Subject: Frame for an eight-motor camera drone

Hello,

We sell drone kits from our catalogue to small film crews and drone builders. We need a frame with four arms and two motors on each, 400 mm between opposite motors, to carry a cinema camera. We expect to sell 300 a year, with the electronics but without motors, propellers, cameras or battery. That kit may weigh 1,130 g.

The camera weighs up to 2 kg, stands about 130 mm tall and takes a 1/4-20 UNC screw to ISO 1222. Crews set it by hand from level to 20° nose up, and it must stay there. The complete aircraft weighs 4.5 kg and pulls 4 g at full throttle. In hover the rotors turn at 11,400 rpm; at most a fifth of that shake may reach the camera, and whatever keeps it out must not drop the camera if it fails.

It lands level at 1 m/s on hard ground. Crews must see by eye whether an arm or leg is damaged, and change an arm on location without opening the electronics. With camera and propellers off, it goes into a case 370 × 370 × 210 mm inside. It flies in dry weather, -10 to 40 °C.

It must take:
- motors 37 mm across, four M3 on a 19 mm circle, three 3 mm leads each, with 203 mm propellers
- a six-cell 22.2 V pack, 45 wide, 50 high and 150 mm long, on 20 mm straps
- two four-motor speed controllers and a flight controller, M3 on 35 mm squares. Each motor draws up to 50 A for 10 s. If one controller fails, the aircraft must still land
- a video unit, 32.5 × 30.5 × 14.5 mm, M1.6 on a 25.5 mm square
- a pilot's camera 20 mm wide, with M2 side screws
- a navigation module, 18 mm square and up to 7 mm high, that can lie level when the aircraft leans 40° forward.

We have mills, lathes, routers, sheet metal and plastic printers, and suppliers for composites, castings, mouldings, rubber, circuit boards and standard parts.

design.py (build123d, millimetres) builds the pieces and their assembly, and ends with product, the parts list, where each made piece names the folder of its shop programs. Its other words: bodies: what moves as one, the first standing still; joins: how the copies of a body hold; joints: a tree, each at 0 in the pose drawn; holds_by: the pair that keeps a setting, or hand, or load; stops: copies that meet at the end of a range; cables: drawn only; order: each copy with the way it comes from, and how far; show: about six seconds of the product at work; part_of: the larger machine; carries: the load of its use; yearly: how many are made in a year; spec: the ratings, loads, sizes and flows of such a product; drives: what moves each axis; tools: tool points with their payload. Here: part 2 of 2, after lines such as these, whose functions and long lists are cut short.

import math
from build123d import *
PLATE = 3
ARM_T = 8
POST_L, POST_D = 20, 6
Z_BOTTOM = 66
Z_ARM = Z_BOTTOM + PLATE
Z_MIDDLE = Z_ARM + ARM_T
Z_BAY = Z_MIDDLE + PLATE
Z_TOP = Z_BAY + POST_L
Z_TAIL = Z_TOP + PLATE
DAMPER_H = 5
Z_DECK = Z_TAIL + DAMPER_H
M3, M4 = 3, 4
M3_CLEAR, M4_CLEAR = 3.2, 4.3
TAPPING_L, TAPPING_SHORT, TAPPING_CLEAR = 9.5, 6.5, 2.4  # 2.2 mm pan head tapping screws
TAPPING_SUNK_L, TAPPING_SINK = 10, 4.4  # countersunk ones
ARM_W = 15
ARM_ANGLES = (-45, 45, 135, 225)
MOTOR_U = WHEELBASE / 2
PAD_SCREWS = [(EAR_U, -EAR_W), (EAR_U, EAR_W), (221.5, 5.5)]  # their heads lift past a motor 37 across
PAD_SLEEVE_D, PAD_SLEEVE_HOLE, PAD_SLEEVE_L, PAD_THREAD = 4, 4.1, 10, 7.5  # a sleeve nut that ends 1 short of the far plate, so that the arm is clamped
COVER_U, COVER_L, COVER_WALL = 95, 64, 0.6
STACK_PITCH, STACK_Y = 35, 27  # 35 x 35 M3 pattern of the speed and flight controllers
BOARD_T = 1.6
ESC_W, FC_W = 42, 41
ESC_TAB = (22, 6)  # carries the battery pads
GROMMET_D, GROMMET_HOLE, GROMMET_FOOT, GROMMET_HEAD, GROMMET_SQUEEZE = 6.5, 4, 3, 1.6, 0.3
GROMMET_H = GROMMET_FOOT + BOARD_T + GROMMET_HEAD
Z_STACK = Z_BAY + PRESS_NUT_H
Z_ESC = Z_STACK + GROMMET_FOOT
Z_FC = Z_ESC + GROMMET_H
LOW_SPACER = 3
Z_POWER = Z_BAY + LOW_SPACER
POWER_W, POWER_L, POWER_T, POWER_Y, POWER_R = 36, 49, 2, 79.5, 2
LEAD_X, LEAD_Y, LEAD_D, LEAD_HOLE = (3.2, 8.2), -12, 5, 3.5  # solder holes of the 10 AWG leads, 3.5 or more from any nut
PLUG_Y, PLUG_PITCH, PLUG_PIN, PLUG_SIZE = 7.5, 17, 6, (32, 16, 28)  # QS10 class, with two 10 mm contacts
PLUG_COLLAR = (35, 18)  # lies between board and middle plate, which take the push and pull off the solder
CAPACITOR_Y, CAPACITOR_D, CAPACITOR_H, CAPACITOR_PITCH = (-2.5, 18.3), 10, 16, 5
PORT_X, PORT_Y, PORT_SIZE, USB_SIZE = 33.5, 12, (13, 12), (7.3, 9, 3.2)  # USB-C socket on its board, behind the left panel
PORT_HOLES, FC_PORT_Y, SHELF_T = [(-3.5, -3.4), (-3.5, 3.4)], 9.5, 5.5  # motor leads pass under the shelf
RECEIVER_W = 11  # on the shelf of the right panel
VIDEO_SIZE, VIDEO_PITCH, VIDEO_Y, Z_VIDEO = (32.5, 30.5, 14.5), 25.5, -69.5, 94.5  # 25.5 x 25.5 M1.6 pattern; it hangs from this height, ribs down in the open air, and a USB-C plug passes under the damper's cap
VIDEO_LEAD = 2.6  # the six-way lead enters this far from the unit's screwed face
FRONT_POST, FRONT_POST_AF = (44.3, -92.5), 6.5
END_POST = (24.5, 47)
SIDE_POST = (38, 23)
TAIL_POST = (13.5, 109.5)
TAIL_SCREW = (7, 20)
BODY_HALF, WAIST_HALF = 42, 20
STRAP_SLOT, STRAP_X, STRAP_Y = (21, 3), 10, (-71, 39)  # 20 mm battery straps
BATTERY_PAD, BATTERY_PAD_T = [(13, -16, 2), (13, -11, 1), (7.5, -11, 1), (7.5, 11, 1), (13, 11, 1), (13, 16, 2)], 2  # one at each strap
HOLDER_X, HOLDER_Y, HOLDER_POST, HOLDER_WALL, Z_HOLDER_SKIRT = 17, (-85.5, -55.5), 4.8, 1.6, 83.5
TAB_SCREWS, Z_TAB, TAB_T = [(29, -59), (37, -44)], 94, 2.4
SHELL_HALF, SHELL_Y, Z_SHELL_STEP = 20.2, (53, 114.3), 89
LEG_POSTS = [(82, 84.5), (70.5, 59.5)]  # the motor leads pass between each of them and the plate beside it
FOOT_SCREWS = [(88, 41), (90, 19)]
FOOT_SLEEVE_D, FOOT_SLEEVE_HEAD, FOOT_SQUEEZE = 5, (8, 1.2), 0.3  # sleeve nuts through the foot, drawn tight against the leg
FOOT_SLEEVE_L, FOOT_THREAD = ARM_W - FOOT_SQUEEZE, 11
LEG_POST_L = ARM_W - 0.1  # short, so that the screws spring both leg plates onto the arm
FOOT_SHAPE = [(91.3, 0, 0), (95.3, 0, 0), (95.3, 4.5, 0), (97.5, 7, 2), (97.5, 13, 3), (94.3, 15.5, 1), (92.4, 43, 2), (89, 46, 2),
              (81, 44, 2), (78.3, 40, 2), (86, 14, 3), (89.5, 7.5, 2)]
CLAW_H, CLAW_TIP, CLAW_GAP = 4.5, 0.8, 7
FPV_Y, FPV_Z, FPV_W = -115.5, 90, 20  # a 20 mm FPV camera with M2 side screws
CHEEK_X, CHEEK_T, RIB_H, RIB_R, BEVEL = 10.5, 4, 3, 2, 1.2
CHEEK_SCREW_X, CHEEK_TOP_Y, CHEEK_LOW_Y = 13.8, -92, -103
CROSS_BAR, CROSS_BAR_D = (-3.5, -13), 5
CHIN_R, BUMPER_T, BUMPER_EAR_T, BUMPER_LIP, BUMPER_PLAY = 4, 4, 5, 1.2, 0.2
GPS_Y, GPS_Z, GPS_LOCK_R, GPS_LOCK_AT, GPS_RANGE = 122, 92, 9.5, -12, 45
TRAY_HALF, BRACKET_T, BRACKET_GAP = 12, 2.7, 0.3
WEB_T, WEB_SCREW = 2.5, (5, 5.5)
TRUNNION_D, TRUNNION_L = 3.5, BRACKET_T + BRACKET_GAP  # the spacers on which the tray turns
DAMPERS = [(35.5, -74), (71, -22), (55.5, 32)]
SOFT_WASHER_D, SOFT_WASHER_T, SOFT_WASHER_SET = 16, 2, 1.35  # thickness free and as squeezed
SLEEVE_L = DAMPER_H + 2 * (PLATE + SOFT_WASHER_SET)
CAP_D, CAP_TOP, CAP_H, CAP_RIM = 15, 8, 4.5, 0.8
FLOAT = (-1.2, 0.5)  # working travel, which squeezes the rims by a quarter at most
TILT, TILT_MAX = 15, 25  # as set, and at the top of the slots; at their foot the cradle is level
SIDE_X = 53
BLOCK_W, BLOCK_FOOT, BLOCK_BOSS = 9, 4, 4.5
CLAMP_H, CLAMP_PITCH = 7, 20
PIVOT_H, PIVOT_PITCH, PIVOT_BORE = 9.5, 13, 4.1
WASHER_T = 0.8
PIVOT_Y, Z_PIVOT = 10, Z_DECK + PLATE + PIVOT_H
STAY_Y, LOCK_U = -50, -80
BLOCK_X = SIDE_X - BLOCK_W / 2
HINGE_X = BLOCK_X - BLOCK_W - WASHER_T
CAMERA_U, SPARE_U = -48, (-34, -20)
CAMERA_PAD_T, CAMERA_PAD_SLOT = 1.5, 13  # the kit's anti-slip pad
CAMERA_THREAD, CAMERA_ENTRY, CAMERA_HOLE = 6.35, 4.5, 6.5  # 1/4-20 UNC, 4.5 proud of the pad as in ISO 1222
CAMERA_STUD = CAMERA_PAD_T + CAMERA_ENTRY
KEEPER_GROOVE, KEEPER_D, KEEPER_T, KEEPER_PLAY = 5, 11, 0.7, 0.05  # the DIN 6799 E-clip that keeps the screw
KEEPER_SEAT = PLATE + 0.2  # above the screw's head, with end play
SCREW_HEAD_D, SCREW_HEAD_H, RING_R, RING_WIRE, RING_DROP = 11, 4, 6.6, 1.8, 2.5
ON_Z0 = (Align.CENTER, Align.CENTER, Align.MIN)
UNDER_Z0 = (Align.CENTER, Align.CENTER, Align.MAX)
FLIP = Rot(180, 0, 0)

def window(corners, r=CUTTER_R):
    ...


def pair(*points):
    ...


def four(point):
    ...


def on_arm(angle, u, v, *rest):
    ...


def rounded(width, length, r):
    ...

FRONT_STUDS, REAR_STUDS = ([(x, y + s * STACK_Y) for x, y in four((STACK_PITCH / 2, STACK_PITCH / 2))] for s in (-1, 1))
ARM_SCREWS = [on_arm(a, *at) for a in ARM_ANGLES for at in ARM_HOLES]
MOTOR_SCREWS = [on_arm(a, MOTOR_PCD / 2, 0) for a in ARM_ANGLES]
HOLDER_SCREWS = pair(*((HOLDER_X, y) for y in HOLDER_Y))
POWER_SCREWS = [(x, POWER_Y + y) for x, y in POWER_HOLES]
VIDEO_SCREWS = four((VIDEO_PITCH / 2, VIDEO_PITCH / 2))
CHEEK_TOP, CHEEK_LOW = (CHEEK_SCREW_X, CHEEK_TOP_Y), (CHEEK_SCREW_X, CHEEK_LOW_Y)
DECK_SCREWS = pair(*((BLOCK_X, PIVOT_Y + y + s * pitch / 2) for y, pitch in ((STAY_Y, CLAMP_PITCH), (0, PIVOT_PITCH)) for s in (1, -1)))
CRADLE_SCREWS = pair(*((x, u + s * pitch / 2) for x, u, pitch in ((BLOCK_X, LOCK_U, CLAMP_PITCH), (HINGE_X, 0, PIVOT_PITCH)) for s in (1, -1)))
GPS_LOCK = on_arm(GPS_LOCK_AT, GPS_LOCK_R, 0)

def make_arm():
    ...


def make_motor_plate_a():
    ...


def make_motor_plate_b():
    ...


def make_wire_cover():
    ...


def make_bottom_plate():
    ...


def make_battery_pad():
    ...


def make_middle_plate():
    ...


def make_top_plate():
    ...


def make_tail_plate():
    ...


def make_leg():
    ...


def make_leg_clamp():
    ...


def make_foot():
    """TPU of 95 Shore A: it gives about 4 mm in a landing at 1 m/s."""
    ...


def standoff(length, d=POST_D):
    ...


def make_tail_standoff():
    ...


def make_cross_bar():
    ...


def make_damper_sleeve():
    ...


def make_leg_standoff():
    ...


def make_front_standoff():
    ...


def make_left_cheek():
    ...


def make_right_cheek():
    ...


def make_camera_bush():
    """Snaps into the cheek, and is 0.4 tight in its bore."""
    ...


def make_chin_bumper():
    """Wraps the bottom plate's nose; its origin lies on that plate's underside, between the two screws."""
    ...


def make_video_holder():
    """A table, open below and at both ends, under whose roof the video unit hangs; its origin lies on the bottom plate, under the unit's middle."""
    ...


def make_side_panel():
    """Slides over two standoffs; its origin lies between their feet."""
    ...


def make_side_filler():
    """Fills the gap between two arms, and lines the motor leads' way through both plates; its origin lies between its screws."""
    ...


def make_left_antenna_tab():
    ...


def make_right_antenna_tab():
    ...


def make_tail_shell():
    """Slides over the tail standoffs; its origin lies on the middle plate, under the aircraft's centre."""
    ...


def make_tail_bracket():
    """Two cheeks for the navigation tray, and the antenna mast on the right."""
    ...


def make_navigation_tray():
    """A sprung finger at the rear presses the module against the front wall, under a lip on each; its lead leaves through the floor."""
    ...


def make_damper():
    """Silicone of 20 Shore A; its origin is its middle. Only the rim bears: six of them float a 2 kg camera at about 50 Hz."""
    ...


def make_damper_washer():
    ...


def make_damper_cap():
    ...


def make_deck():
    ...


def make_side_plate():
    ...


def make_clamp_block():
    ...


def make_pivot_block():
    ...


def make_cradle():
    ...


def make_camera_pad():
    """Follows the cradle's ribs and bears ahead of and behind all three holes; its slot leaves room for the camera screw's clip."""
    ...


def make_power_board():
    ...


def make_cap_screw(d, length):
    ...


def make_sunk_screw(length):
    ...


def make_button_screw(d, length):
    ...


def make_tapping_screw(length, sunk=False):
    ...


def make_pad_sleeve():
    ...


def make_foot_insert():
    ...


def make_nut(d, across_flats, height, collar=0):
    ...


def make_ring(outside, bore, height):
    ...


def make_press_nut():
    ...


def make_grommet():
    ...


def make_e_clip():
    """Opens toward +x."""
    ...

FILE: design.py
def make_camera_screw():
    with BuildPart() as part:
        Cylinder(SCREW_HEAD_D / 2, SCREW_HEAD_H, align=UNDER_Z0)
        Cylinder(CAMERA_THREAD / 2, PLATE + CAMERA_STUD, align=ON_Z0)
        with BuildSketch(Plane.XY.offset(KEEPER_SEAT)):
            Circle(CAMERA_THREAD)
            Circle(KEEPER_GROOVE / 2, mode=Mode.SUBTRACT)
        extrude(amount=KEEPER_T + KEEPER_PLAY, mode=Mode.SUBTRACT)
        chamfer(part.edges().group_by(Axis.Z)[-1], 0.5)
        with Locations((0, 0, -RING_DROP)):
            Cylinder(RING_WIRE / 2, SCREW_HEAD_D, rotation=(0, 90, 0), mode=Mode.SUBTRACT)
    return part.part


def make_screw_ring():
    """A D-ring; its origin lies on its hinge."""
    with BuildPart() as ring:
        with BuildLine(Plane.XZ) as path:
            FilletPolyline((RING_R, -2), (RING_R, 0), (-RING_R, 0), (-RING_R, -2), radius=1)
            ThreePointArc((-RING_R, -2), (0, -2 - RING_R), (RING_R, -2))
        with BuildSketch(Plane.YZ):
            Circle(RING_WIRE / 2)
        sweep(path=path.line)
    return ring.part


def make_speed_controller():
    """Battery pads on a tab at the rear, six motor pads on each side, signal socket at the front."""
    with BuildPart() as esc:
        with BuildSketch():
            RectangleRounded(ESC_W, ESC_W, 3)
            with Locations((0, ESC_W / 2)):
                RectangleRounded(ESC_TAB[0], 2 * ESC_TAB[1], 1)
        extrude(amount=BOARD_T)
        with Locations((0, 0, BOARD_T / 2)), GridLocations(6.5, 6.5, 4, 4):
            Box(5.5, 5.5, BOARD_T + 2)
        with Locations((0, 0, BOARD_T)):
            with GridLocations(ESC_W - 4, 4.4, 2, 6):
                Box(4, 3.2, 0.3, align=ON_Z0)
            with Locations((0, 2 - ESC_W / 2)):
                Box(10, 4, 3, align=ON_Z0)
        with GridLocations(STACK_PITCH, STACK_PITCH, 2, 2):
            Hole(GROMMET_HOLE / 2)
    return esc.part


def make_flight_controller():
    """Sockets: front speed controller and video unit ahead, rear speed controller and navigation module behind, USB port left, receiver right."""
    with BuildPart() as fc:
        with BuildSketch():
            RectangleRounded(FC_W, FC_W, 3)
        extrude(amount=BOARD_T)
        with Locations((0, 0, BOARD_T)):
            Box(10, 10, 1.4, align=ON_Z0)
            with Locations((-11, 4), (-11, -4), (10, -6)):
                Box(4, 4, 2, align=ON_Z0)
            with GridLocations(1, FC_W - 4, 1, 2):
                Box(10, 4, 3, align=ON_Z0)
            with Locations((9.5, 2 - FC_W / 2), (-9.5, FC_W / 2 - 2)):
                Box(8, 4, 3, align=ON_Z0)
            with Locations(*pair((FC_W / 2 - 2, FC_PORT_Y))):
                Box(4, 6, 3, align=ON_Z0)
        with GridLocations(STACK_PITCH, STACK_PITCH, 2, 2):
            Hole(GROMMET_HOLE / 2)
    return fc.part


def make_receiver():
    """Its lead leaves toward +x; the ceramic antenna stands at the opposite edge, in the panel's window."""
    with BuildPart() as receiver:
        Box(RECEIVER_W, RECEIVER_W, BOARD_T, align=ON_Z0)
        with Locations((1, 0, BOARD_T)):
            Box(4, 4, 1, align=ON_Z0)
        with Locations((2 - RECEIVER_W / 2, 0, BOARD_T)):
            Box(3, 3, 4.5, align=ON_Z0)
    return receiver.part


def make_usb_port():
    """Its socket opens toward +x."""
    length, width, height = USB_SIZE
    with BuildPart() as port:
        Box(*PORT_SIZE, BOARD_T, align=ON_Z0)
        mouth = Plane.YZ.offset(BODY_HALF - PORT_X) * Pos(0, BOARD_T + height / 2)
        with BuildSketch(mouth):
            RectangleRounded(width, height, 1.2)
        extrude(amount=-length)
        with BuildSketch(mouth):
            RectangleRounded(width - 0.6, height - 0.6, 0.9)
            Rectangle(6.7, 0.7, mode=Mode.SUBTRACT)
        extrude(amount=1 - length, mode=Mode.SUBTRACT)
        with Locations(*PORT_HOLES):
            Hole(TAPPING_CLEAR / 2)
    return port.part


def make_video_unit():
    """Stands on its screwed face, ribs up: USB-C socket and card slot on +x, camera socket on -y, two antenna sockets on +y."""
    with BuildPart() as unit:
        with BuildSketch():
            RectangleRounded(*VIDEO_SIZE[:2], 2)
        extrude(amount=VIDEO_SIZE[2])
        with Locations((0, 0, VIDEO_SIZE[2])), GridLocations(3.5, 1, 7, 1):
            Box(1.8, VIDEO_SIZE[1] - 6, 1, align=UNDER_Z0, mode=Mode.SUBTRACT)
        with BuildSketch(Plane.YZ.offset(VIDEO_SIZE[0] / 2)):
            with Locations((-2, 4.5)):
                RectangleRounded(*USB_SIZE[1:], 1.2)
            with Locations((-2, 9)):
                Rectangle(11.5, 1.2)
        extrude(amount=-USB_SIZE[0], mode=Mode.SUBTRACT)
        with Locations((0, -VIDEO_SIZE[1] / 2, 6)):
            Box(12, 4, 2, mode=Mode.SUBTRACT)
        with Locations(*pair((6, VIDEO_SIZE[1] / 2, 9))):
            Cylinder(1.2, 4, rotation=(90, 0, 0), mode=Mode.SUBTRACT)
        with Locations(*VIDEO_SCREWS):
            Cylinder(0.8, 5, align=ON_Z0, mode=Mode.SUBTRACT)
    return unit.part


def make_battery_plug():
    """Hangs from z = 0 with its mouth down; the solder pins rise through the board. Its bevelled end is minus, as on XT and QS plugs."""
    w, d, h = PLUG_SIZE
    shape = lambda wall: window([(wall - w / 2, wall - d / 2), (w / 2 - 5, wall - d / 2), (w / 2 - wall, -3), (w / 2 - wall, 3), (w / 2 - 5, d / 2 - wall), (wall - w / 2, d / 2 - wall)], 3)
    with BuildPart() as plug:
        extrude(shape(0), -h)
        extrude(rounded(*PLUG_COLLAR, 3), -LOW_SPACER)
        extrude(Pos(0, 0, -h) * shape(1.2), 15, mode=Mode.SUBTRACT)
        with Locations(*pair((PLUG_PITCH / 2, 0, 1.5 - h))):
            Cylinder(5, 15, align=ON_Z0)
            Cylinder(PLUG_PIN / 2, h + 2, align=ON_Z0)
    return plug.part


def make_capacitor():
    with BuildPart() as can:
        Cylinder(CAPACITOR_D / 2, CAPACITOR_H, align=ON_Z0)
        fillet(can.edges().filter_by(GeomType.CIRCLE), 0.6)
        with Locations(*pair((CAPACITOR_PITCH / 2, 0))):
            Cylinder(0.4, POWER_T + 1, align=UNDER_Z0)
    return can.part


# ---- Places
FACES = (Location(), FLIP)
ARMS = [Pos(0, 0, Z_ARM + ARM_T / 2) * Rot(0, 0, a) * (FLIP if a in (-45, 135) else Location()) for a in ARM_ANGLES]
LEG_SIDES = [(a, 1 if abs(a) < 90 else -1) for a in ARM_ANGLES]
LEGS = [(Rot(0, 0, a) * Plane.XZ.location, side) for a, side in LEG_SIDES]
CRADLE = Pos(0, PIVOT_Y, Z_PIVOT) * Rot(-TILT, 0, 0)
CAMERA = CRADLE * Pos(0, CAMERA_U, PIVOT_H)
ACROSS = Plane.YZ.location
LOCK = CRADLE * Pos(0, LOCK_U, PIVOT_H - CLAMP_H)
STAY = Pos(0, PIVOT_Y + STAY_Y, Z_PIVOT - PIVOT_H + CLAMP_H)
PIVOT = Pos(0, PIVOT_Y, Z_PIVOT)
FPV = Pos(0, FPV_Y, FPV_Z)
GPS = Pos(0, GPS_Y, GPS_Z)


def up(points, z):
    return [Pos(x, y, z) for x, y in points]


def down(points, z):
    return [Pos(x, y, z) * FLIP for x, y in points]


def outward(place, x):
    """On the left and on the right of a place, x from the middle, with z pointing outward."""
    return [place * Pos(s * x, 0, 0) * Rot(0, s * 90, 0) for s in (1, -1)]


def on_leg(leg, side, points, depth):
    """Across an arm, depth from its middle toward one side, with z pointing that way."""
    return [leg * Pos(u, z, side * depth) * FACES[side < 0] for u, z in points]


if __name__ == "__main__":
    arm, plate_a, plate_b, cover = make_arm(), make_motor_plate_a(), make_motor_plate_b(), make_wire_cover()
    leg, clamp, foot, insert = make_leg(), make_leg_clamp(), make_foot(), make_foot_insert()
    damper, sleeve, soft_washer, cap = make_damper(), make_damper_sleeve(), make_damper_washer(), make_damper_cap()
    clamp_block, pivot_block, side_plate = make_clamp_block(), make_pivot_block(), make_side_plate()
    front_post, tail_post, body_post, leg_post = make_front_standoff(), make_tail_standoff(), standoff(POST_L), make_leg_standoff()
    panel, filler, bush = make_side_panel(), make_side_filler(), make_camera_bush()
    esc, capacitor, trunnion = make_speed_controller(), make_capacitor(), make_ring(TRUNNION_D, 2.3, TRUNNION_L)
    press_nut, pad_sleeve, battery_pad, grommet = make_press_nut(), make_pad_sleeve(), make_battery_pad(), make_grommet()
    tapping, short_tapping, sunk_tapping = make_tapping_screw(TAPPING_L), make_tapping_screw(TAPPING_SHORT), make_tapping_screw(TAPPING_SUNK_L, sunk=True)
    button = {n: make_button_screw(M3, n) for n in (8, 12, 14, 20)}
    sunk = {n: make_sunk_screw(n) for n in (8, 10, 16, 22)}
    motor_screw, video_screw = make_cap_screw(M3, 6), make_cap_screw(1.6, 5)
    short_bolt, long_bolt = make_button_screw(M4, 12), make_button_screw(M4, 30)
    nut, locknut, washer = make_nut(M3, 5.5, 2.4, 1.6), make_nut(M4, 7, 3.2, 1.8), make_ring(9, M4_CLEAR, WASHER_T)
    low_spacer, z_nut = make_ring(POST_D, M3_CLEAR, LOW_SPACER), Z_STACK + GROMMET_H - GROMMET_SQUEEZE
    dampers, z_sleeve = pair(*DAMPERS), Z_TOP - SOFT_WASHER_SET
    bolt_x, leg_face = SIDE_X + PLATE, ARM_W / 2 + PLATE

    assembly = Compound(children=[
        Pos(0, 0, Z_BOTTOM) * make_bottom_plate(),  # Bottom plate-1
        Pos(0, 0, Z_MIDDLE) * make_middle_plate(),  # Middle plate-1
        Pos(0, 0, Z_TOP) * make_top_plate(),  # Top plate-1
        Pos(0, 0, Z_TAIL) * make_tail_plate(),  # Tail plate-1
        *[a * arm for a in ARMS],  # Arm
        *[a * Pos(0, 0, ARM_T / 2) * plate_a for a in ARMS],  # Motor plate A
        *[a * FLIP * Pos(0, 0, ARM_T / 2) * plate_b for a in ARMS],  # Motor plate B
        *[a * Pos(u, w, -ARM_T / 2 - PLATE) * FLIP * pad_sleeve for a in ARMS for u, w in PAD_SCREWS],  # Pad sleeve
        *[a * Pos(u, w, ARM_T / 2 + PLATE) * sunk[10] for a in ARMS for u, w in PAD_SCREWS],  # Pad screw
        *[a * f * Pos(MOTOR_U + u, w, ARM_T / 2) * FLIP * motor_screw for a in ARMS for f in FACES for u, w in MOTOR_SCREWS],  # Motor screw
        *[a * f * Pos(COVER_U, 0, ARM_T / 2) * cover for a in ARMS for f in FACES],  # Wire cover
        *[at * press_nut for at in up(ARM_SCREWS + FRONT_STUDS + REAR_STUDS, Z_BAY) + down(pair(TAIL_SCREW), Z_TOP)],  # Press nut
        *[at * sunk[16] for at in down(ARM_SCREWS, Z_BOTTOM)],  # Arm screw
        *[at * sunk[22] for at in down(FRONT_STUDS, Z_MIDDLE)],  # Front stack screw
        *[at * sunk[16] for at in down(REAR_STUDS, Z_MIDDLE)],  # Rear stack screw
        *[Pos(0, y, Z_BOTTOM - BATTERY_PAD_T) * battery_pad for y in STRAP_Y],  # Battery pad
        *[at * body_post for at in up(four(END_POST) + four(SIDE_POST), Z_BAY)],  # Body standoff
        *[at * tail_post for at in up(pair(TAIL_POST), Z_BAY)],  # Tail standoff
        *[at * Rot(0, 0, 30) * front_post for at in up(pair(FRONT_POST), Z_ARM)],  # Front standoff
        *[at * button[8] for at in down(four(END_POST) + pair(TAIL_POST), Z_MIDDLE) + down(pair(FRONT_POST), Z_BOTTOM)],  # Lower screw
        *[at * button[20] for at in down(four(SIDE_POST), Z_BOTTOM)],  # Filler screw
        *[at * button[8] for at in up(pair(FRONT_POST, CHEEK_TOP) + four(END_POST)[:2] + four(SIDE_POST), Z_TAIL) + up(pair(TAIL_POST), Z_TAIL + PLATE)],  # Upper screw
        *[at * button[12] for at in up(pair(END_POST), Z_TAIL + PLATE)],  # Tail plate screw
        *[at * sunk[8] for at in up(pair(TAIL_SCREW), Z_TAIL + PLATE)],  # Hatch screw
        *[Rot(0, 0, a) * Pos(SIDE_POST[0], 0, Z_ARM) * filler for a in (0, 180)],  # Side filler
        *[Rot(0, 0, a) * Pos(SIDE_POST[0], 0, Z_BAY) * panel for a in (0, 180)],  # Side panel
        Pos(0, 0, Z_TAB) * make_left_antenna_tab(),  # Left antenna tab-1
        Pos(0, 0, Z_TAB) * make_right_antenna_tab(),  # Right antenna tab-1
        *[at * tapping for at in up(pair(*TAB_SCREWS), Z_TAIL)],  # Tab screw

        *[at * Pos(0, 0, s * (leg_face - PLATE / 2) - PLATE / 2) * leg for at, s in LEGS],  # Leg
        *[at * Pos(0, 0, -s * (leg_face - PLATE / 2) - PLATE / 2) * clamp for at, s in LEGS],  # Leg clamp
        *[at * foot for at, s in LEGS],  # Foot
        *[p * insert for at, s in LEGS for p in on_leg(at, -s, FOOT_SCREWS, ARM_W / 2 - FOOT_SQUEEZE)],  # Foot insert
        *[p * button[12] for at, s in LEGS for p in on_leg(at, s, FOOT_SCREWS, leg_face)],  # Foot screw
        *[p * leg_post for at, s in LEGS for p in on_leg(at, s, LEG_POSTS, -LEG_POST_L / 2)],  # Leg standoff
        *[p * button[8] for at, s in LEGS for side in (s, -s) for p in on_leg(at, side, LEG_POSTS, leg_face)],  # Leg screw

        FPV * ACROSS * Pos(0, 0, CHEEK_X) * make_left_cheek(),  # Left cheek-1
        FPV * Rot(0, 0, 180) * ACROSS * Pos(0, 0, CHEEK_X) * make_right_cheek(),  # Right cheek-1
        FPV * Pos(-CHEEK_X, *CROSS_BAR) * ACROSS * make_cross_bar(),  # Cross bar-1
        *[at * button[8] for at in outward(FPV * Pos(0, *CROSS_BAR), CHEEK_X + CHEEK_T)],  # Cross bar screw
        *[at * Rot(0, 0, 90) * bush for at in outward(FPV * Rot(-20, 0, 0), FPV_W / 2)],  # Camera bush
        Pos(0, CHEEK_LOW_Y, Z_BOTTOM) * make_chin_bumper(),  # Chin bumper-1
        *[at * button[12] for at in down(pair(CHEEK_LOW), Z_BOTTOM - BUMPER_T)],  # Chin screw
        Pos(0, VIDEO_Y, Z_ARM) * make_video_holder(),  # Video holder-1
        *[at * sunk_tapping for at in down(HOLDER_SCREWS, Z_BOTTOM)],  # Holder screw

        Pos(0, 0, Z_BAY) * make_tail_shell(),  # Tail shell-1
        GPS * make_tail_bracket(),  # Tail bracket-1
        *[Pos(x, SHELL_Y[1] + WEB_T, GPS_Z + z) * Rot(-90, 0, 0) * sunk_tapping for x, z in pair(WEB_SCREW)],  # Bracket screw
        GPS * make_navigation_tray(),  # Navigation tray-1
        *[at * trunnion for at in outward(GPS, TRAY_HALF)],  # Tray spacer
        *[p * tapping for at in ((0, 0), GPS_LOCK) for p in outward(GPS * Pos(0, *at), TRAY_HALF + TRUNNION_L)],  # Tray screw

        *[at * damper for at in up(dampers, Z_TAIL + DAMPER_H / 2)],  # Damper
        *[at * sleeve for at in up(dampers, z_sleeve)],  # Damper sleeve
        *[at * soft_washer for at in down(dampers, Z_TOP) + up(dampers, Z_DECK + PLATE)],  # Damper washer
        *[at * cap for at in down(dampers, z_sleeve) + up(dampers, z_sleeve + SLEEVE_L)],  # Damper cap
        *[at * sunk[10] for at in down(dampers, z_sleeve - CAP_H) + up(dampers, z_sleeve + SLEEVE_L + CAP_H)],  # Damper screw
        Pos(0, 0, Z_DECK) * make_deck(),  # Deck-1
        *[at * button[8] for at in down(DECK_SCREWS, Z_DECK)],  # Deck screw
        *[at * Pos(s * BLOCK_X, 0, 0) * ACROSS * clamp_block for at in (STAY, LOCK * FLIP) for s in (1, -1)],  # Clamp block
        *[at * Pos(s * x, 0, 0) * ACROSS * pivot_block for at, x in ((PIVOT, BLOCK_X), (CRADLE * FLIP, HINGE_X)) for s in (1, -1)],  # Pivot block
        *[PIVOT * Pos(x, 0, 0) * ACROSS * side_plate for x in (SIDE_X, -bolt_x)],  # Side plate
        *[p * washer for at in (STAY, PIVOT, LOCK) for p in outward(at, bolt_x)],  # Bolt washer
        *[p * short_bolt for p in outward(STAY, bolt_x + WASHER_T)],  # Stay bolt
        *[p * short_bolt for p in outward(LOCK, bolt_x + WASHER_T)],  # Lock bolt
        *[p * long_bolt for p in outward(PIVOT, bolt_x + WASHER_T)],  # Pivot bolt
        *[p * washer for x in (HINGE_X + BLOCK_W / 2, HINGE_X - BLOCK_W / 2 - WASHER_T) for p in outward(PIVOT, x)],  # Thrust washer
        *[p * FLIP * locknut for p in outward(PIVOT, HINGE_X - BLOCK_W / 2 - WASHER_T)],  # Pivot nut
        CRADLE * Pos(0, 0, PIVOT_H) * make_cradle(),  # Cradle-1
        *[CRADLE * at * sunk[8] for at in up(CRADLE_SCREWS, PIVOT_H + PLATE)],  # Cradle screw
        CAMERA * make_camera_screw(),  # Camera screw-1
        CAMERA * Pos(0, 0, -RING_DROP) * make_screw_ring(),  # Screw ring-1
        CAMERA * Pos(0, 0, KEEPER_SEAT) * make_e_clip(),  # Screw keeper-1
        CRADLE * Pos(0, 0, PIVOT_H + PLATE) * make_camera_pad(),  # Camera pad-1

        *[at * grommet for at in up(FRONT_STUDS + REAR_STUDS, Z_STACK) + up(FRONT_STUDS, Z_STACK + GROMMET_H)],  # Board grommet
        *[at * esc for at in up([(0, -STACK_Y), (0, STACK_Y)], Z_ESC)],  # Speed controller
        Pos(0, -STACK_Y, Z_FC) * make_flight_controller(),  # Flight controller-1
        *[at * Rot(0, 0, 30) * nut for at in up(FRONT_STUDS, z_nut + GROMMET_H) + up(REAR_STUDS, z_nut) + up(POWER_SCREWS, Z_POWER + POWER_T)],  # Board nut
        *[at * low_spacer for at in up(POWER_SCREWS, Z_BAY)],  # Low spacer
        Pos(0, POWER_Y, Z_POWER) * make_power_board(),  # Power board-1
        *[at * button[14] for at in down(POWER_SCREWS, Z_MIDDLE)],  # Power board screw
        Pos(0, POWER_Y + PLUG_Y, Z_POWER) * Rot(0, 0, 180) * make_battery_plug(),  # Battery plug-1
        *[Pos(0, POWER_Y + y, Z_POWER + POWER_T) * capacitor for y in CAPACITOR_Y],  # Capacitor
        Pos(PORT_X, PORT_Y, Z_FC) * make_usb_port(),  # USB port-1
        *[Pos(PORT_X, PORT_Y) * at * short_tapping for at in up(PORT_HOLES, Z_FC + BOARD_T)],  # Port screw
        Pos(-PORT_X, -PORT_Y, Z_FC) * make_receiver(),  # Receiver-1

        Pos(0, VIDEO_Y, Z_VIDEO) * Rot(0, 180, 0) * make_video_unit(),  # Video unit-1
        *[Pos(0, VIDEO_Y) * at * video_screw for at in up(VIDEO_SCREWS, Z_VIDEO + HOLDER_WALL)],  # Video screw
    ])


# ---- Product
def copies(name, *numbers):
    """The names of copies of a piece; a number may be a range."""
    return [f"{name}-{k}" for n in numbers for k in (n if isinstance(n, range) else [n])]


def first(name, count):
    return copies(name, range(1, count + 1))


def share(name, k, count):
    """The k-th lot of count copies."""
    return copies(name, range(k * count + 1, (k + 1) * count + 1))


def put(names, way, travel=30):
    return {"put": names, "from": list(way), "travel": travel}


def made(folder, material, finish, **more):
    return {"folder": folder, "material": material, "finish": finish, **more}


def bought(name, finish, **more):
    return {"bought": name, "finish": finish, **more}


def titanium(name, grams, **more):
    return bought(name, GREY_ALLOY, material="titanium", grams=grams, **more)


def tapped(d, pitch, *spans):
    return [{"male": False, "d": d, "pitch": pitch, "from": list(a), "to": list(b)} for a, b in spans]


def sleeve_thread(length, thread):
    return tapped(M3, 0.5, ((0, 0, -length), (0, 0, thread - length)))


def lead(d, finish, *points):
    return {"d": d, "finish": finish, "through": [["frame", list(at), list(way)] for at, way in points]}


UP, DOWN, LEFT, RIGHT, FORE, AFT = (0, 0, 1), (0, 0, -1), (1, 0, 0), (-1, 0, 0), (0, -1, 0), (0, 1, 0)
NORMAL = tuple(Vector(UP).rotate(Axis.X, -TILT))
UNDER = tuple(-Vector(NORMAL))
STRONG_ALLOY, ALLOY, LAMINATE = "aluminium 7075-T6", "aluminium 6061-T6", "phenolic laminate"
CARBON = "carbon fibre"  # plate with layers at 0, 90 and 45 degrees both ways
POWDER = "PA12"
PAD_RUBBER = "rubber CR"
GREY, BLACK, RED = "#414244 plastic", "#242526 plastic", "#d8282a plastic"
GREY_ALLOY, BLACK_ALLOY, RED_ALLOY, DARK_STEEL, BRIGHT = "#414244 anodised", "#37383a anodised", "#dc3433 anodised", "blackened steel", "polished stainless steel"
Z_LEAD, Z_PADS = Z_ESC + BOARD_T + LEAD_D / 2, Z_POWER + POWER_T + LEAD_D / 2
Z_ESC_SOCKET, Z_FC_SOCKET = Z_ESC + BOARD_T + 1.5, Z_FC + BOARD_T + 1.5
Y_PADS, Y_ESC_PADS = POWER_Y + LEAD_Y, (ESC_W + ESC_TAB[1]) / 2
X_PORT_LEAD = (FC_W - PORT_SIZE[0]) / 4 + PORT_X / 2
POLES = ((1, "red rubber"), (-1, "black rubber"))
DAMPER_ENDS = ("Damper washer", "Damper cap", "Damper screw")
WIRES = ((-1.2, "red"), (-0.4, "white"), (0.4, "green"), (1.2, "black"))


def arm_steps(k):
    top = ARMS[k].z_axis.direction
    seats, steps = [], [{"put": share("Arm", k, 1)}]
    for n, plate, fastener, way in ((2 * k + 1, "Motor plate B", "Pad sleeve", -top), (2 * k, "Motor plate A", "Pad screw", top)):
        seats.append({"group": f"seat {n + 1}", "steps": [{"put": share(plate, k, 1)}, put(share("Motor screw", n, 4), -way)]})
        steps += [put([f"@seat {n + 1}"], way), put(share(fastener, k, 3), way), put(share("Wire cover", n, 1), way)]
    return [*seats, {"group": f"arm {k + 1}", "steps": steps}, put([f"@arm {k + 1}"], UP)]


def leg_steps(k):
    angle, side = LEG_SIDES[k]
    out, back, across = on_arm(angle, 0, -side, 0), on_arm(angle, 0, side, 0), 20
    return [{"group": f"leg {k + 1}", "steps": [{"put": share("Foot", k, 1)}, put(share("Foot insert", k, 2), back), put(share("Leg", k, 1), out),
                                                put(share("Foot screw", k, 2), out), put(share("Leg standoff", k, 2), back),
                                                put(share("Leg screw", 2 * k, 2), out)]},
            put([f"@leg {k + 1}"], out, across), put(share("Leg clamp", k, 1), back, across), put(share("Leg screw", 2 * k + 1, 2), back, across)]


def board_steps(board, grommets):
    return [{"group": board, "steps": [{"put": [board]}, put(share("Board grommet", grommets, 4), DOWN)]}, put([f"@{board}"], UP)]


def each_side(name, k=0, travel=35):
    return [put(copies(name, 2 * k + 1), LEFT, travel), put(copies(name, 2 * k + 2), RIGHT, travel)]


product = {
    "name": "X8 cinelifter frame, 400 mm",
    "yearly": 300,
    "part_of": "eight-motor camera drone",
    "drives": [],  # the frame is sold without motors; their screws stand ready in the eight seats
    # Every screw that runs in metal without a locknut is set with a thread lock that is safe on plastics, except the lock bolts, the camera screw
    # and the pad screws, which the buyer sets with the motors. The upper screws take the strong grade, so that the standoffs stay on the lid
    "pieces": {
        "Bottom plate": made("bottom_plate", CARBON, GREY),
        "Middle plate": made("middle_plate", CARBON, GREY),
        "Top plate": made("top_plate", LAMINATE, GREY),
        "Tail plate": made("tail_plate", LAMINATE, GREY),
        "Arm": made("arm", STRONG_ALLOY, GREY_ALLOY),
        "Motor plate A": made("motor_plate_a", LAMINATE, GREY),
        "Motor plate B": made("motor_plate_b", LAMINATE, GREY),
        "Leg": made("leg", STRONG_ALLOY, GREY_ALLOY),
        "Leg clamp": made("leg_clamp", STRONG_ALLOY, GREY_ALLOY),
        "Deck": made("deck", LAMINATE, GREY),
        "Cradle": made("cradle", CARBON, GREY),
        "Wire cover": made("wire_cover", "PC", "clear"),
        "Foot": made("foot", "TPU", RED),
        "Side filler": made("side_filler", POWDER, RED),
        "Side panel": made("side_panel", POWDER, BLACK),
        "Left antenna tab": made("left_antenna_tab", POWDER, RED),
        "Right antenna tab": made("right_antenna_tab", POWDER, RED),
        "Chin bumper": made("chin_bumper", POWDER, RED),
        "Video holder": made("video_holder", POWDER, BLACK),
        "Tail shell": made("tail_shell", POWDER, BLACK),
        "Tail bracket": made("tail_bracket", POWDER, RED),
        "Navigation tray": made("navigation_tray", POWDER, BLACK),
        "Left cheek": made("left_cheek", ALLOY, RED_ALLOY),
        "Right cheek": made("right_cheek", ALLOY, RED_ALLOY),
        "Front standoff": made("front_standoff", ALLOY, RED_ALLOY),
        "Tail standoff": made("tail_standoff", ALLOY, BLACK_ALLOY),
        "Leg standoff": made("leg_standoff", ALLOY, BLACK_ALLOY),
        "Cross bar": made("cross_bar", ALLOY, "aluminium"),
        "Camera bush": made("camera_bush", "silicone", "#45484a rubber"),
        "Damper": made("damper", "silicone", "black rubber"),
        "Damper washer": made("damper_washer", "foam", "black rubber"),
        "Camera pad": made("camera_pad", PAD_RUBBER, "#414244 rubber"),
        "Battery pad": made("battery_pad", PAD_RUBBER, "black rubber"),
        "Damper sleeve": made("damper_sleeve", ALLOY, "aluminium"),
        "Damper cap": made("damper_cap", ALLOY, "polished aluminium"),
        "Side plate": made("side_plate", ALLOY, BLACK_ALLOY),
        "Clamp block": made("clamp_block", ALLOY, BLACK_ALLOY),
        "Pivot block": made("pivot_block", ALLOY, BLACK_ALLOY),
        "Power board": made("power_board", "FR4", "black"),
        "Pad sleeve": bought("countersunk sleeve nut M3, barrel 4 x 10, hexagon socket 2", BRIGHT, material="stainless steel 304", grams=0.7,
                             threads=sleeve_thread(PAD_SLEEVE_L, PAD_THREAD)),
        "Pad screw": bought("ISO10642 M3x10", BRIGHT),
        "Motor screw": titanium("ISO4762 M3x6", 0.47, hosted=True),  # 3 of it enters the motor; it lies captive in its pocket until then
        "Press nut": bought("CLINCH M3", "zinc steel"),  # all of them the kind that broaches with a knurled shank, as laminates don't clinch
        "Arm screw": titanium("ISO10642 M3x16", 0.58),
        "Front stack screw": titanium("ISO10642 M3x22", 0.77),
        "Rear stack screw": titanium("ISO10642 M3x16", 0.58),
        "Hatch screw": titanium("ISO10642 M3x8", 0.33),
        "Cradle screw": titanium("ISO10642 M3x8", 0.33),
        "Damper screw": titanium("ISO10642 M3x10", 0.39),
        **{name: titanium("ISO7380 M3x8", 0.36) for name in ("Lower screw", "Upper screw", "Leg screw", "Cross bar screw", "Deck screw")},
        **{name: titanium("ISO7380 M3x12", 0.49) for name in ("Tail plate screw", "Chin screw", "Foot screw")},
        "Power board screw": titanium("ISO7380 M3x14", 0.55),
        "Filler screw": titanium("ISO7380 M3x20", 0.74),
        "Tab screw": bought("TAPPING 2.2x9.5", DARK_STEEL),
        "Tray screw": bought("TAPPING 2.2x9.5", BRIGHT),
        "Port screw": bought("TAPPING 2.2x6.5", DARK_STEEL),
        **{name: bought("WOOD 2.2x10", DARK_STEEL) for name in ("Holder screw", "Bracket screw")},  # countersunk thread-forming screws for plastics
        "Video screw": bought("ISO4762 M1.6x5", DARK_STEEL),
        "Stay bolt": bought("ISO7380 M4x12", BRIGHT),
        "Lock bolt": bought("ISO7380 M4x12", BRIGHT),
        "Pivot bolt": bought("ISO7380 M4x30", BRIGHT),
        "Bolt washer": bought("ISO7089 M4", BRIGHT),
        "Thrust washer": bought("NYLON M4", BLACK),
        "Pivot nut": bought("ISO10511 M4", DARK_STEEL),
        "Board nut": bought("ISO10511 M3", "zinc steel"),
        "Board grommet": bought("silicone vibration grommet M3, 6.5 x 6.2, for a 4 mm hole in a 1.6 board", "blue rubber", material="silicone", grams=0.15),
        "Foot insert": bought("aluminium sleeve nut M3, barrel 5 x 14.7, flat head 8, hexagon socket 2", BLACK_ALLOY, material="aluminium", grams=0.7,
                              threads=sleeve_thread(FOOT_SLEEVE_L, FOOT_THREAD)),
        "Body standoff": bought("aluminium round spacer M3 x 20, threaded, outside 6", BLACK_ALLOY, material="aluminium", grams=1.16,
                                threads=tapped(M3, 0.5, ((0, 0, 0), (0, 0, POST_L)))),
        "Low spacer": bought("round spacer M3 x 3, bore 3.2, outside 6, nylon", BLACK, material="PA6", grams=0.069),
        "Tray spacer": bought("brass spacer sleeve 2.3 x 3.5 x 3", "brass", material="brass", grams=0.14),
        "Screw keeper": bought("DIN6799 5", DARK_STEEL),
        "Camera screw": bought("1/4-20 UNC camera screw with folding D-ring", BRIGHT, material="stainless steel 304", grams=4.5, hosted=True,
                               threads=[{"male": True, "d": CAMERA_THREAD, "pitch": 1.27, "from": [0, 0, KEEPER_SEAT + KEEPER_T + KEEPER_PLAY],
                                         "to": [0, 0, PLATE + CAMERA_STUD]}]),
        "Screw ring": bought("1/4-20 UNC camera screw with folding D-ring", BRIGHT, material="stainless steel 304", grams=0.8),
        "Speed controller": bought("4-in-1 brushless speed controller 80 A with current limit, 2 to 8 cells, 35 x 35", "#1d2a44 plastic", material="FR4", grams=28),
        "Flight controller": bought("F7 flight controller with gyros, barometer, 5 V and 9 V 2.5 A rails, 35 x 35", "#17402a plastic", material="FR4", grams=13),
        "Video unit": bought("5.8 GHz digital video unit 7.4 to 26.4 V, 25.5 x 25.5", "#2c2d2f paint", material="aluminium", grams=36,
                             threads=tapped(1.6, 0.35, *(((x, y, 0), (x, y, 5)) for x, y in VIDEO_SCREWS))),
        "USB port": bought("USB-C socket on an adapter board, 5 V, with four-way lead", "#17402a plastic", material="FR4", grams=1.5),
        "Receiver": bought("2.4 GHz radio receiver 5 V with ceramic antenna and four-way lead, 11 x 11", "#17402a plastic", material="FR4", grams=0.6),
        "Battery plug": bought("QS10 class anti-spark battery connector, male, 180 A, 400 A for 10 s", BLACK, material="PA6", grams=28),
        "Capacitor": bought("low-ESR electrolytic capacitor 470 uF 35 V, 10 x 16", BLACK, material="aluminium", grams=2),
    },
    "bodies": {
        "frame": [],
        "deck": ["Deck-1", *first("Deck screw", 8), *first("Clamp block", 2), *first("Pivot block", 2), *first("Side plate", 2), *first("Bolt washer", 4),
                 *first("Stay bolt", 2), *first("Pivot bolt", 2), *first("Thrust washer", 4), *first("Pivot nut", 2)],
        "cradle": ["Cradle-1", "Camera pad-1", *first("Cradle screw", 8), *copies("Clamp block", 3, 4), *copies("Pivot block", 3, 4), *first("Lock bolt", 2),
                   *copies("Bolt washer", 5, 6)],
        "camera screw": ["Camera screw-1", "Screw keeper-1"],
        "ring": ["Screw ring-1"],
        "left bush": ["Camera bush-1"],
        "right bush": ["Camera bush-2"],
        "tray": ["Navigation tray-1", *first("Tray spacer", 2), *first("Tray screw", 4)],
    },
    "joins": [
        *[[cover, f"Arm-{k + 1}", "glue"] for k in range(4) for cover in share("Wire cover", k, 2)],  # double-sided tape
        *[[pad, "Bottom plate-1", "glue"] for pad in first("Battery pad", 2)],  # self-adhesive
        ["Camera pad-1", "Cradle-1", "glue"],  # self-adhesive
        ["Receiver-1", "Side panel-2", "glue"],  # double-sided tape
        *[[nut, "Middle plate-1", "press"] for nut in first("Press nut", 28)],
        *[[nut, "Top plate-1", "press"] for nut in copies("Press nut", 29, 30)],
        *[[part, "Power board-1", "solder"] for part in ("Battery plug-1", *first("Capacitor", 2))],
    ],
    "joints": [
        # The deck also sways and rocks a little on its dampers
        {"name": "deck float", "type": "slide", "on": "frame", "moves": "deck", "at": [0, DAMPERS[1][1], Z_DECK], "axis": UP, "range": FLOAT},
        # From level to 25 degrees nose up, which is all that the slots give.
        {"name": "camera tilt", "type": "hinge", "on": "deck", "moves": "cradle", "at": PIVOT.position, "axis": RIGHT, "range": [-TILT, TILT_MAX - TILT],
         "holds_by": ["Bolt washer-5", "Side plate-1"]},
        # It turns in place and draws the camera down onto the rubber pad, which keeps it from swivelling.
        {"name": "camera screw", "type": "hinge", "on": "cradle", "moves": "camera screw", "at": CAMERA.position, "axis": NORMAL},
        {"name": "ring fold", "type": "hinge", "on": "camera screw", "moves": "ring", "at": (CAMERA * Pos(0, 0, -RING_DROP)).position, "axis": LEFT,
         "range": [-90, 90], "holds_by": "hand"},
        # Alone, each bush turns stiffly all round; an FPV camera ties the two together and tilts 0 to 40 degrees
        *[{"name": f"{side} FPV tilt", "type": "hinge", "on": "frame", "moves": f"{side} bush", "at": [s * CHEEK_X, FPV_Y, FPV_Z], "axis": RIGHT,
           "holds_by": [f"Camera bush-{k}", f"{side.capitalize()} cheek-1"]} for side, s, k in (("left", 1, 1), ("right", -1, 2))],
        {"name": "navigation tilt", "type": "hinge", "on": "frame", "moves": "tray", "at": GPS.position, "axis": RIGHT, "range": [0, GPS_RANGE],
         "holds_by": ["Tray screw-3", "Tail bracket-1"]},
    ],
    "stops": [
        *[{"joint": "camera tilt", "at": at, "between": ["Lock bolt-1", "Side plate-1"]} for at in (-TILT, TILT_MAX - TILT)],
        *[{"joint": "navigation tilt", "at": at, "between": ["Tray screw-3", "Tail bracket-1"]} for at in (0, GPS_RANGE)],
    ],
    # Battery rail, 22.2 V from a six-cell pack: 54 A in hover, 400 A at full throttle, where the speed controllers limit each motor to 50 A.
    # The flight controller reads their current, allows 400 A for 10 s and then holds it to 180 A (2.2 g with the full payload); plug, board and leads bear both.
    # From the plug it crosses 10 mm of the power board (14 mm2 of copper a pole, 45 K in those 10 s) into a pair of 10 AWG silicone leads for each
    # speed controller (200 A, 80 K in those 10 s, rated 200 C). A surge diode and two capacitors guard it. It has no fuse, which would stop the motors in flight.
    # The front speed controller serves the upper motors and the rear one the lower. The buyer's motors bring their own 16 AWG leads, which run under the
    # wire covers and past the leg standoffs: the upper ones along the middle plate, the lower ones along the bottom plate and up the side fillers' ducts.
    # Each speed controller passes the battery rail, four throttle signals and its current reading to the flight controller by an eight-way ribbon.
    # 9 V 2.5 A rail from the flight controller: a six-way lead to the video unit. The buyer's FPV camera and antennas plug into that unit with their own leads.
    # 5 V 2.5 A rail: its own gyros and barometer, the receiver by a four-way lead, and a socket for the buyer's navigation module, whose lead comes
    # in under the tail shell. It is also fed by the four-way lead from the USB port.
    # There is no stop button: the radio disarms the motors through the receiver, loss of its signal does the same, and the battery is unplugged.
    "cables": [
        *[lead(LEAD_D, colour, ((s * LEAD_X[1], Y_PADS, Z_PADS), FORE), ((s * LEAD_X[1], STACK_Y + Y_ESC_PADS, Z_LEAD), FORE)) for s, colour in POLES],
        *[lead(LEAD_D, colour, ((s * LEAD_X[0], Y_PADS, Z_PADS), FORE), ((s * LEAD_X[0], STACK_Y + 15, Z_LEAD + 1.5), FORE),
               ((s * LEAD_X[1], STACK_Y - 13, Z_LEAD + 1.5), FORE), ((s * LEAD_X[1], Y_ESC_PADS - STACK_Y, Z_LEAD), FORE)) for s, colour in POLES],
        lead(1, "white rubber", ((0, -STACK_Y - ESC_W / 2, Z_ESC_SOCKET), FORE), ((0, -STACK_Y - ESC_W / 2 - 3.5, (Z_ESC_SOCKET + Z_FC_SOCKET) / 2), UP),
             ((0, -STACK_Y - FC_W / 2, Z_FC_SOCKET), AFT)),
        lead(1, "white rubber", ((0, STACK_Y - ESC_W / 2, Z_ESC_SOCKET), FORE), ((0, FC_W / 2 - STACK_Y, Z_FC_SOCKET), FORE)),
        lead(1, "yellow rubber", ((9.5, -STACK_Y - FC_W / 2, Z_FC_SOCKET), FORE), ((9.5, VIDEO_Y + VIDEO_SIZE[1] / 2, Z_VIDEO - VIDEO_LEAD), FORE)),
        *[lead(0.7, f"{colour} rubber", ((FC_W / 2, FC_PORT_Y - STACK_Y + side, Z_FC_SOCKET), LEFT), ((X_PORT_LEAD - side, -STACK_Y / 2, Z_FC_SOCKET), AFT),
               ((X_PORT_LEAD - side, PORT_Y - 4, Z_FC_SOCKET), AFT), ((PORT_X - PORT_SIZE[0] / 2, PORT_Y + side, Z_FC + BOARD_T / 2), LEFT))
          for side, colour in WIRES],
        *[lead(0.7, f"{colour} rubber", ((-FC_W / 2, FC_PORT_Y - STACK_Y + side, Z_FC_SOCKET), RIGHT),
               ((RECEIVER_W / 2 - PORT_X, side - PORT_Y - 3, Z_FC + BOARD_T), RIGHT)) for side, colour in WIRES],
    ],
    "order": [
        {"put": ["Bottom plate-1"]},
        *[step for k in range(4) for step in arm_steps(k)],
        put(first("Side filler", 2), UP),
        {"group": "power", "steps": [{"put": ["Power board-1"]}, put(["Battery plug-1"], DOWN), put(first("Capacitor", 2), UP)]},
        {"group": "middle", "steps": [
            {"put": ["Middle plate-1"]}, put(first("Press nut", 28), UP), put(first("Front stack screw", 4) + first("Rear stack screw", 4), DOWN),
            *board_steps("Speed controller-1", 0), *board_steps("Speed controller-2", 1), *board_steps("Flight controller-1", 2),
            put(first("Low spacer", 4), UP), put(["@power"], UP, 45), put(first("Power board screw", 4), DOWN), put(first("Board nut", 12), UP)]},
        put(["@middle"], UP, 45),
        *[step for k in range(4) for step in leg_steps(k)],
        put(first("Arm screw", 20), DOWN, 40),
        {"group": "video", "steps": [{"put": ["Video holder-1"]}, put(["Video unit-1"], AFT, 40), put(first("Video screw", 4), UP)]},
        put(["@video"], UP, 40), put(first("Holder screw", 4), DOWN), put(first("Battery pad", 2), DOWN),
        {"group": "left panel", "steps": [{"put": ["Side panel-1"]}, put(["USB port-1"], RIGHT), put(first("Port screw", 2), UP)]},
        {"group": "right panel", "steps": [{"put": ["Side panel-2"]}, put(["Receiver-1"], UP)]},
        put(["@left panel"], UP), put(["@right panel"], UP), put(["Tail shell-1"], UP),
        # The lid is built whole: top and tail plates, all standoffs, nose cage, deck and cradle. It goes on, and comes off for service,
        # by 14 screws that all lie open from below, so the screws under the deck are never undone.
        {"group": "left cheek", "steps": [{"put": ["Left cheek-1"]}, put(["Camera bush-1"], RIGHT)]},
        {"group": "right cheek", "steps": [{"put": ["Right cheek-1"]}, put(["Camera bush-2"], LEFT)]},
        {"group": "cage", "steps": [{"put": ["Cross bar-1"]}, put(["@left cheek"], LEFT), put(["@right cheek"], RIGHT), *each_side("Cross bar screw")]},
        {"group": "deck", "steps": [{"put": ["Deck-1"]}, put(first("Clamp block", 2) + first("Pivot block", 2), UP), put(first("Deck screw", 8), DOWN)]},
        {"group": "camera screw", "steps": [{"put": ["Camera screw-1", "Screw ring-1"]}]},
        {"group": "cradle", "steps": [
            {"put": ["Cradle-1"]}, put(copies("Clamp block", 3, 4) + copies("Pivot block", 3, 4), UNDER), put(first("Cradle screw", 8), NORMAL),
            put(["@camera screw"], UNDER), put(["Screw keeper-1"], RIGHT, 12), put(["Camera pad-1"], NORMAL)]},
        {"group": "lid", "steps": [
            {"put": ["Top plate-1"]}, put(copies("Press nut", 29, 30) + ["Left antenna tab-1", "Right antenna tab-1"], DOWN), put(first("Tab screw", 4), UP),
            put(["Tail plate-1"], UP), put(first("Hatch screw", 2), UP),
            put(first("Body standoff", 8) + first("Tail standoff", 2) + first("Front standoff", 2), DOWN), put(["@cage"], DOWN, 40),
            put(first("Upper screw", 12) + first("Tail plate screw", 2), UP),
            put(first("Damper", 6), UP), put(first("Damper sleeve", 6), UP), *[put(share(name, 0, 6), DOWN) for name in DAMPER_ENDS],
            put(["@deck"], UP), *[put(share(name, 1, 6), UP) for name in DAMPER_ENDS],
            put(first("Side plate", 2), UP), *each_side("Bolt washer"), *each_side("Stay bolt"),
            put(first("Thrust washer", 2), UP), put(["@cradle"], UP, 50),
            *each_side("Bolt washer", 1), *each_side("Pivot bolt"),
            put(["Thrust washer-3"], RIGHT, 10), put(["Thrust washer-4"], LEFT, 10), put(["Pivot nut-1"], RIGHT, 10), put(["Pivot nut-2"], LEFT, 10),
            *each_side("Bolt washer", 2), *each_side("Lock bolt")]},
        put(["@lid"], UP, 40), put(["Chin bumper-1"], DOWN), put(first("Lower screw", 8) + first("Filler screw", 4) + first("Chin screw", 2), DOWN),
        put(["Tail bracket-1"], AFT), put(first("Bracket screw", 2), AFT), put(["Navigation tray-1"], AFT),
        *each_side("Tray spacer"), *each_side("Tray screw"), *each_side("Tray screw", 1),
    ],
    "tools": [{"on": "Cradle-1", "at": (CAMERA * Pos(0, 0, PLATE + CAMERA_PAD_T)).position, "payload_kg": 2}],
    "carries": [{"on": ["Cradle-1"], "newtons": 20}],
    "spec": {
        "grams": 1130,
        "volts": 22.2,
        "mates": [["Camera screw-1", "1/4-20"], ["Motor plate A-1", "PCD 19"], ["Motor plate B-1", "PCD 19"]],
        # At 4.5 kg and full throttle the aircraft pulls an estimated 4 g: 44 N from each pair of rotors, and 80 N from the camera.
        # Landing level at 1 m/s, it puts 280 N on each foot.
        "loads": [{"on": "Cradle-1", "newtons": 80, "way": DOWN, "at": (CAMERA * Pos(0, 0, PLATE)).position},
                  {"on": "Arm-1", "newtons": 44, "way": UP, "at": (ARMS[0] * Pos(MOTOR_U, 0)).position},  # the four arms are alike, and so are the legs
                  {"on": "Foot-1", "newtons": 280, "way": UP, "at": on_arm(ARM_ANGLES[0], (FOOT_SHAPE[0][0] + FOOT_SHAPE[1][0]) / 2, 0, CLAW_H)}],
    },
    "show": [
        {"move": {"camera screw": 360}, "seconds": 1},
        {"move": {"ring fold": 85}, "seconds": 0.5},
        {"move": {"camera tilt": -TILT, "left FPV tilt": -20, "right FPV tilt": -20, "deck float": FLOAT[0]}, "seconds": 1.2},
        {"move": {"camera tilt": TILT_MAX - TILT, "left FPV tilt": 20, "right FPV tilt": 20, "navigation tilt": GPS_RANGE, "deck float": FLOAT[1]}, "seconds": 2},
        {"move": {"camera tilt": 0, "left FPV tilt": 0, "right FPV tilt": 0, "navigation tilt": 0, "deck float": 0, "ring fold": 0}, "seconds": 1.3},
    ],
}
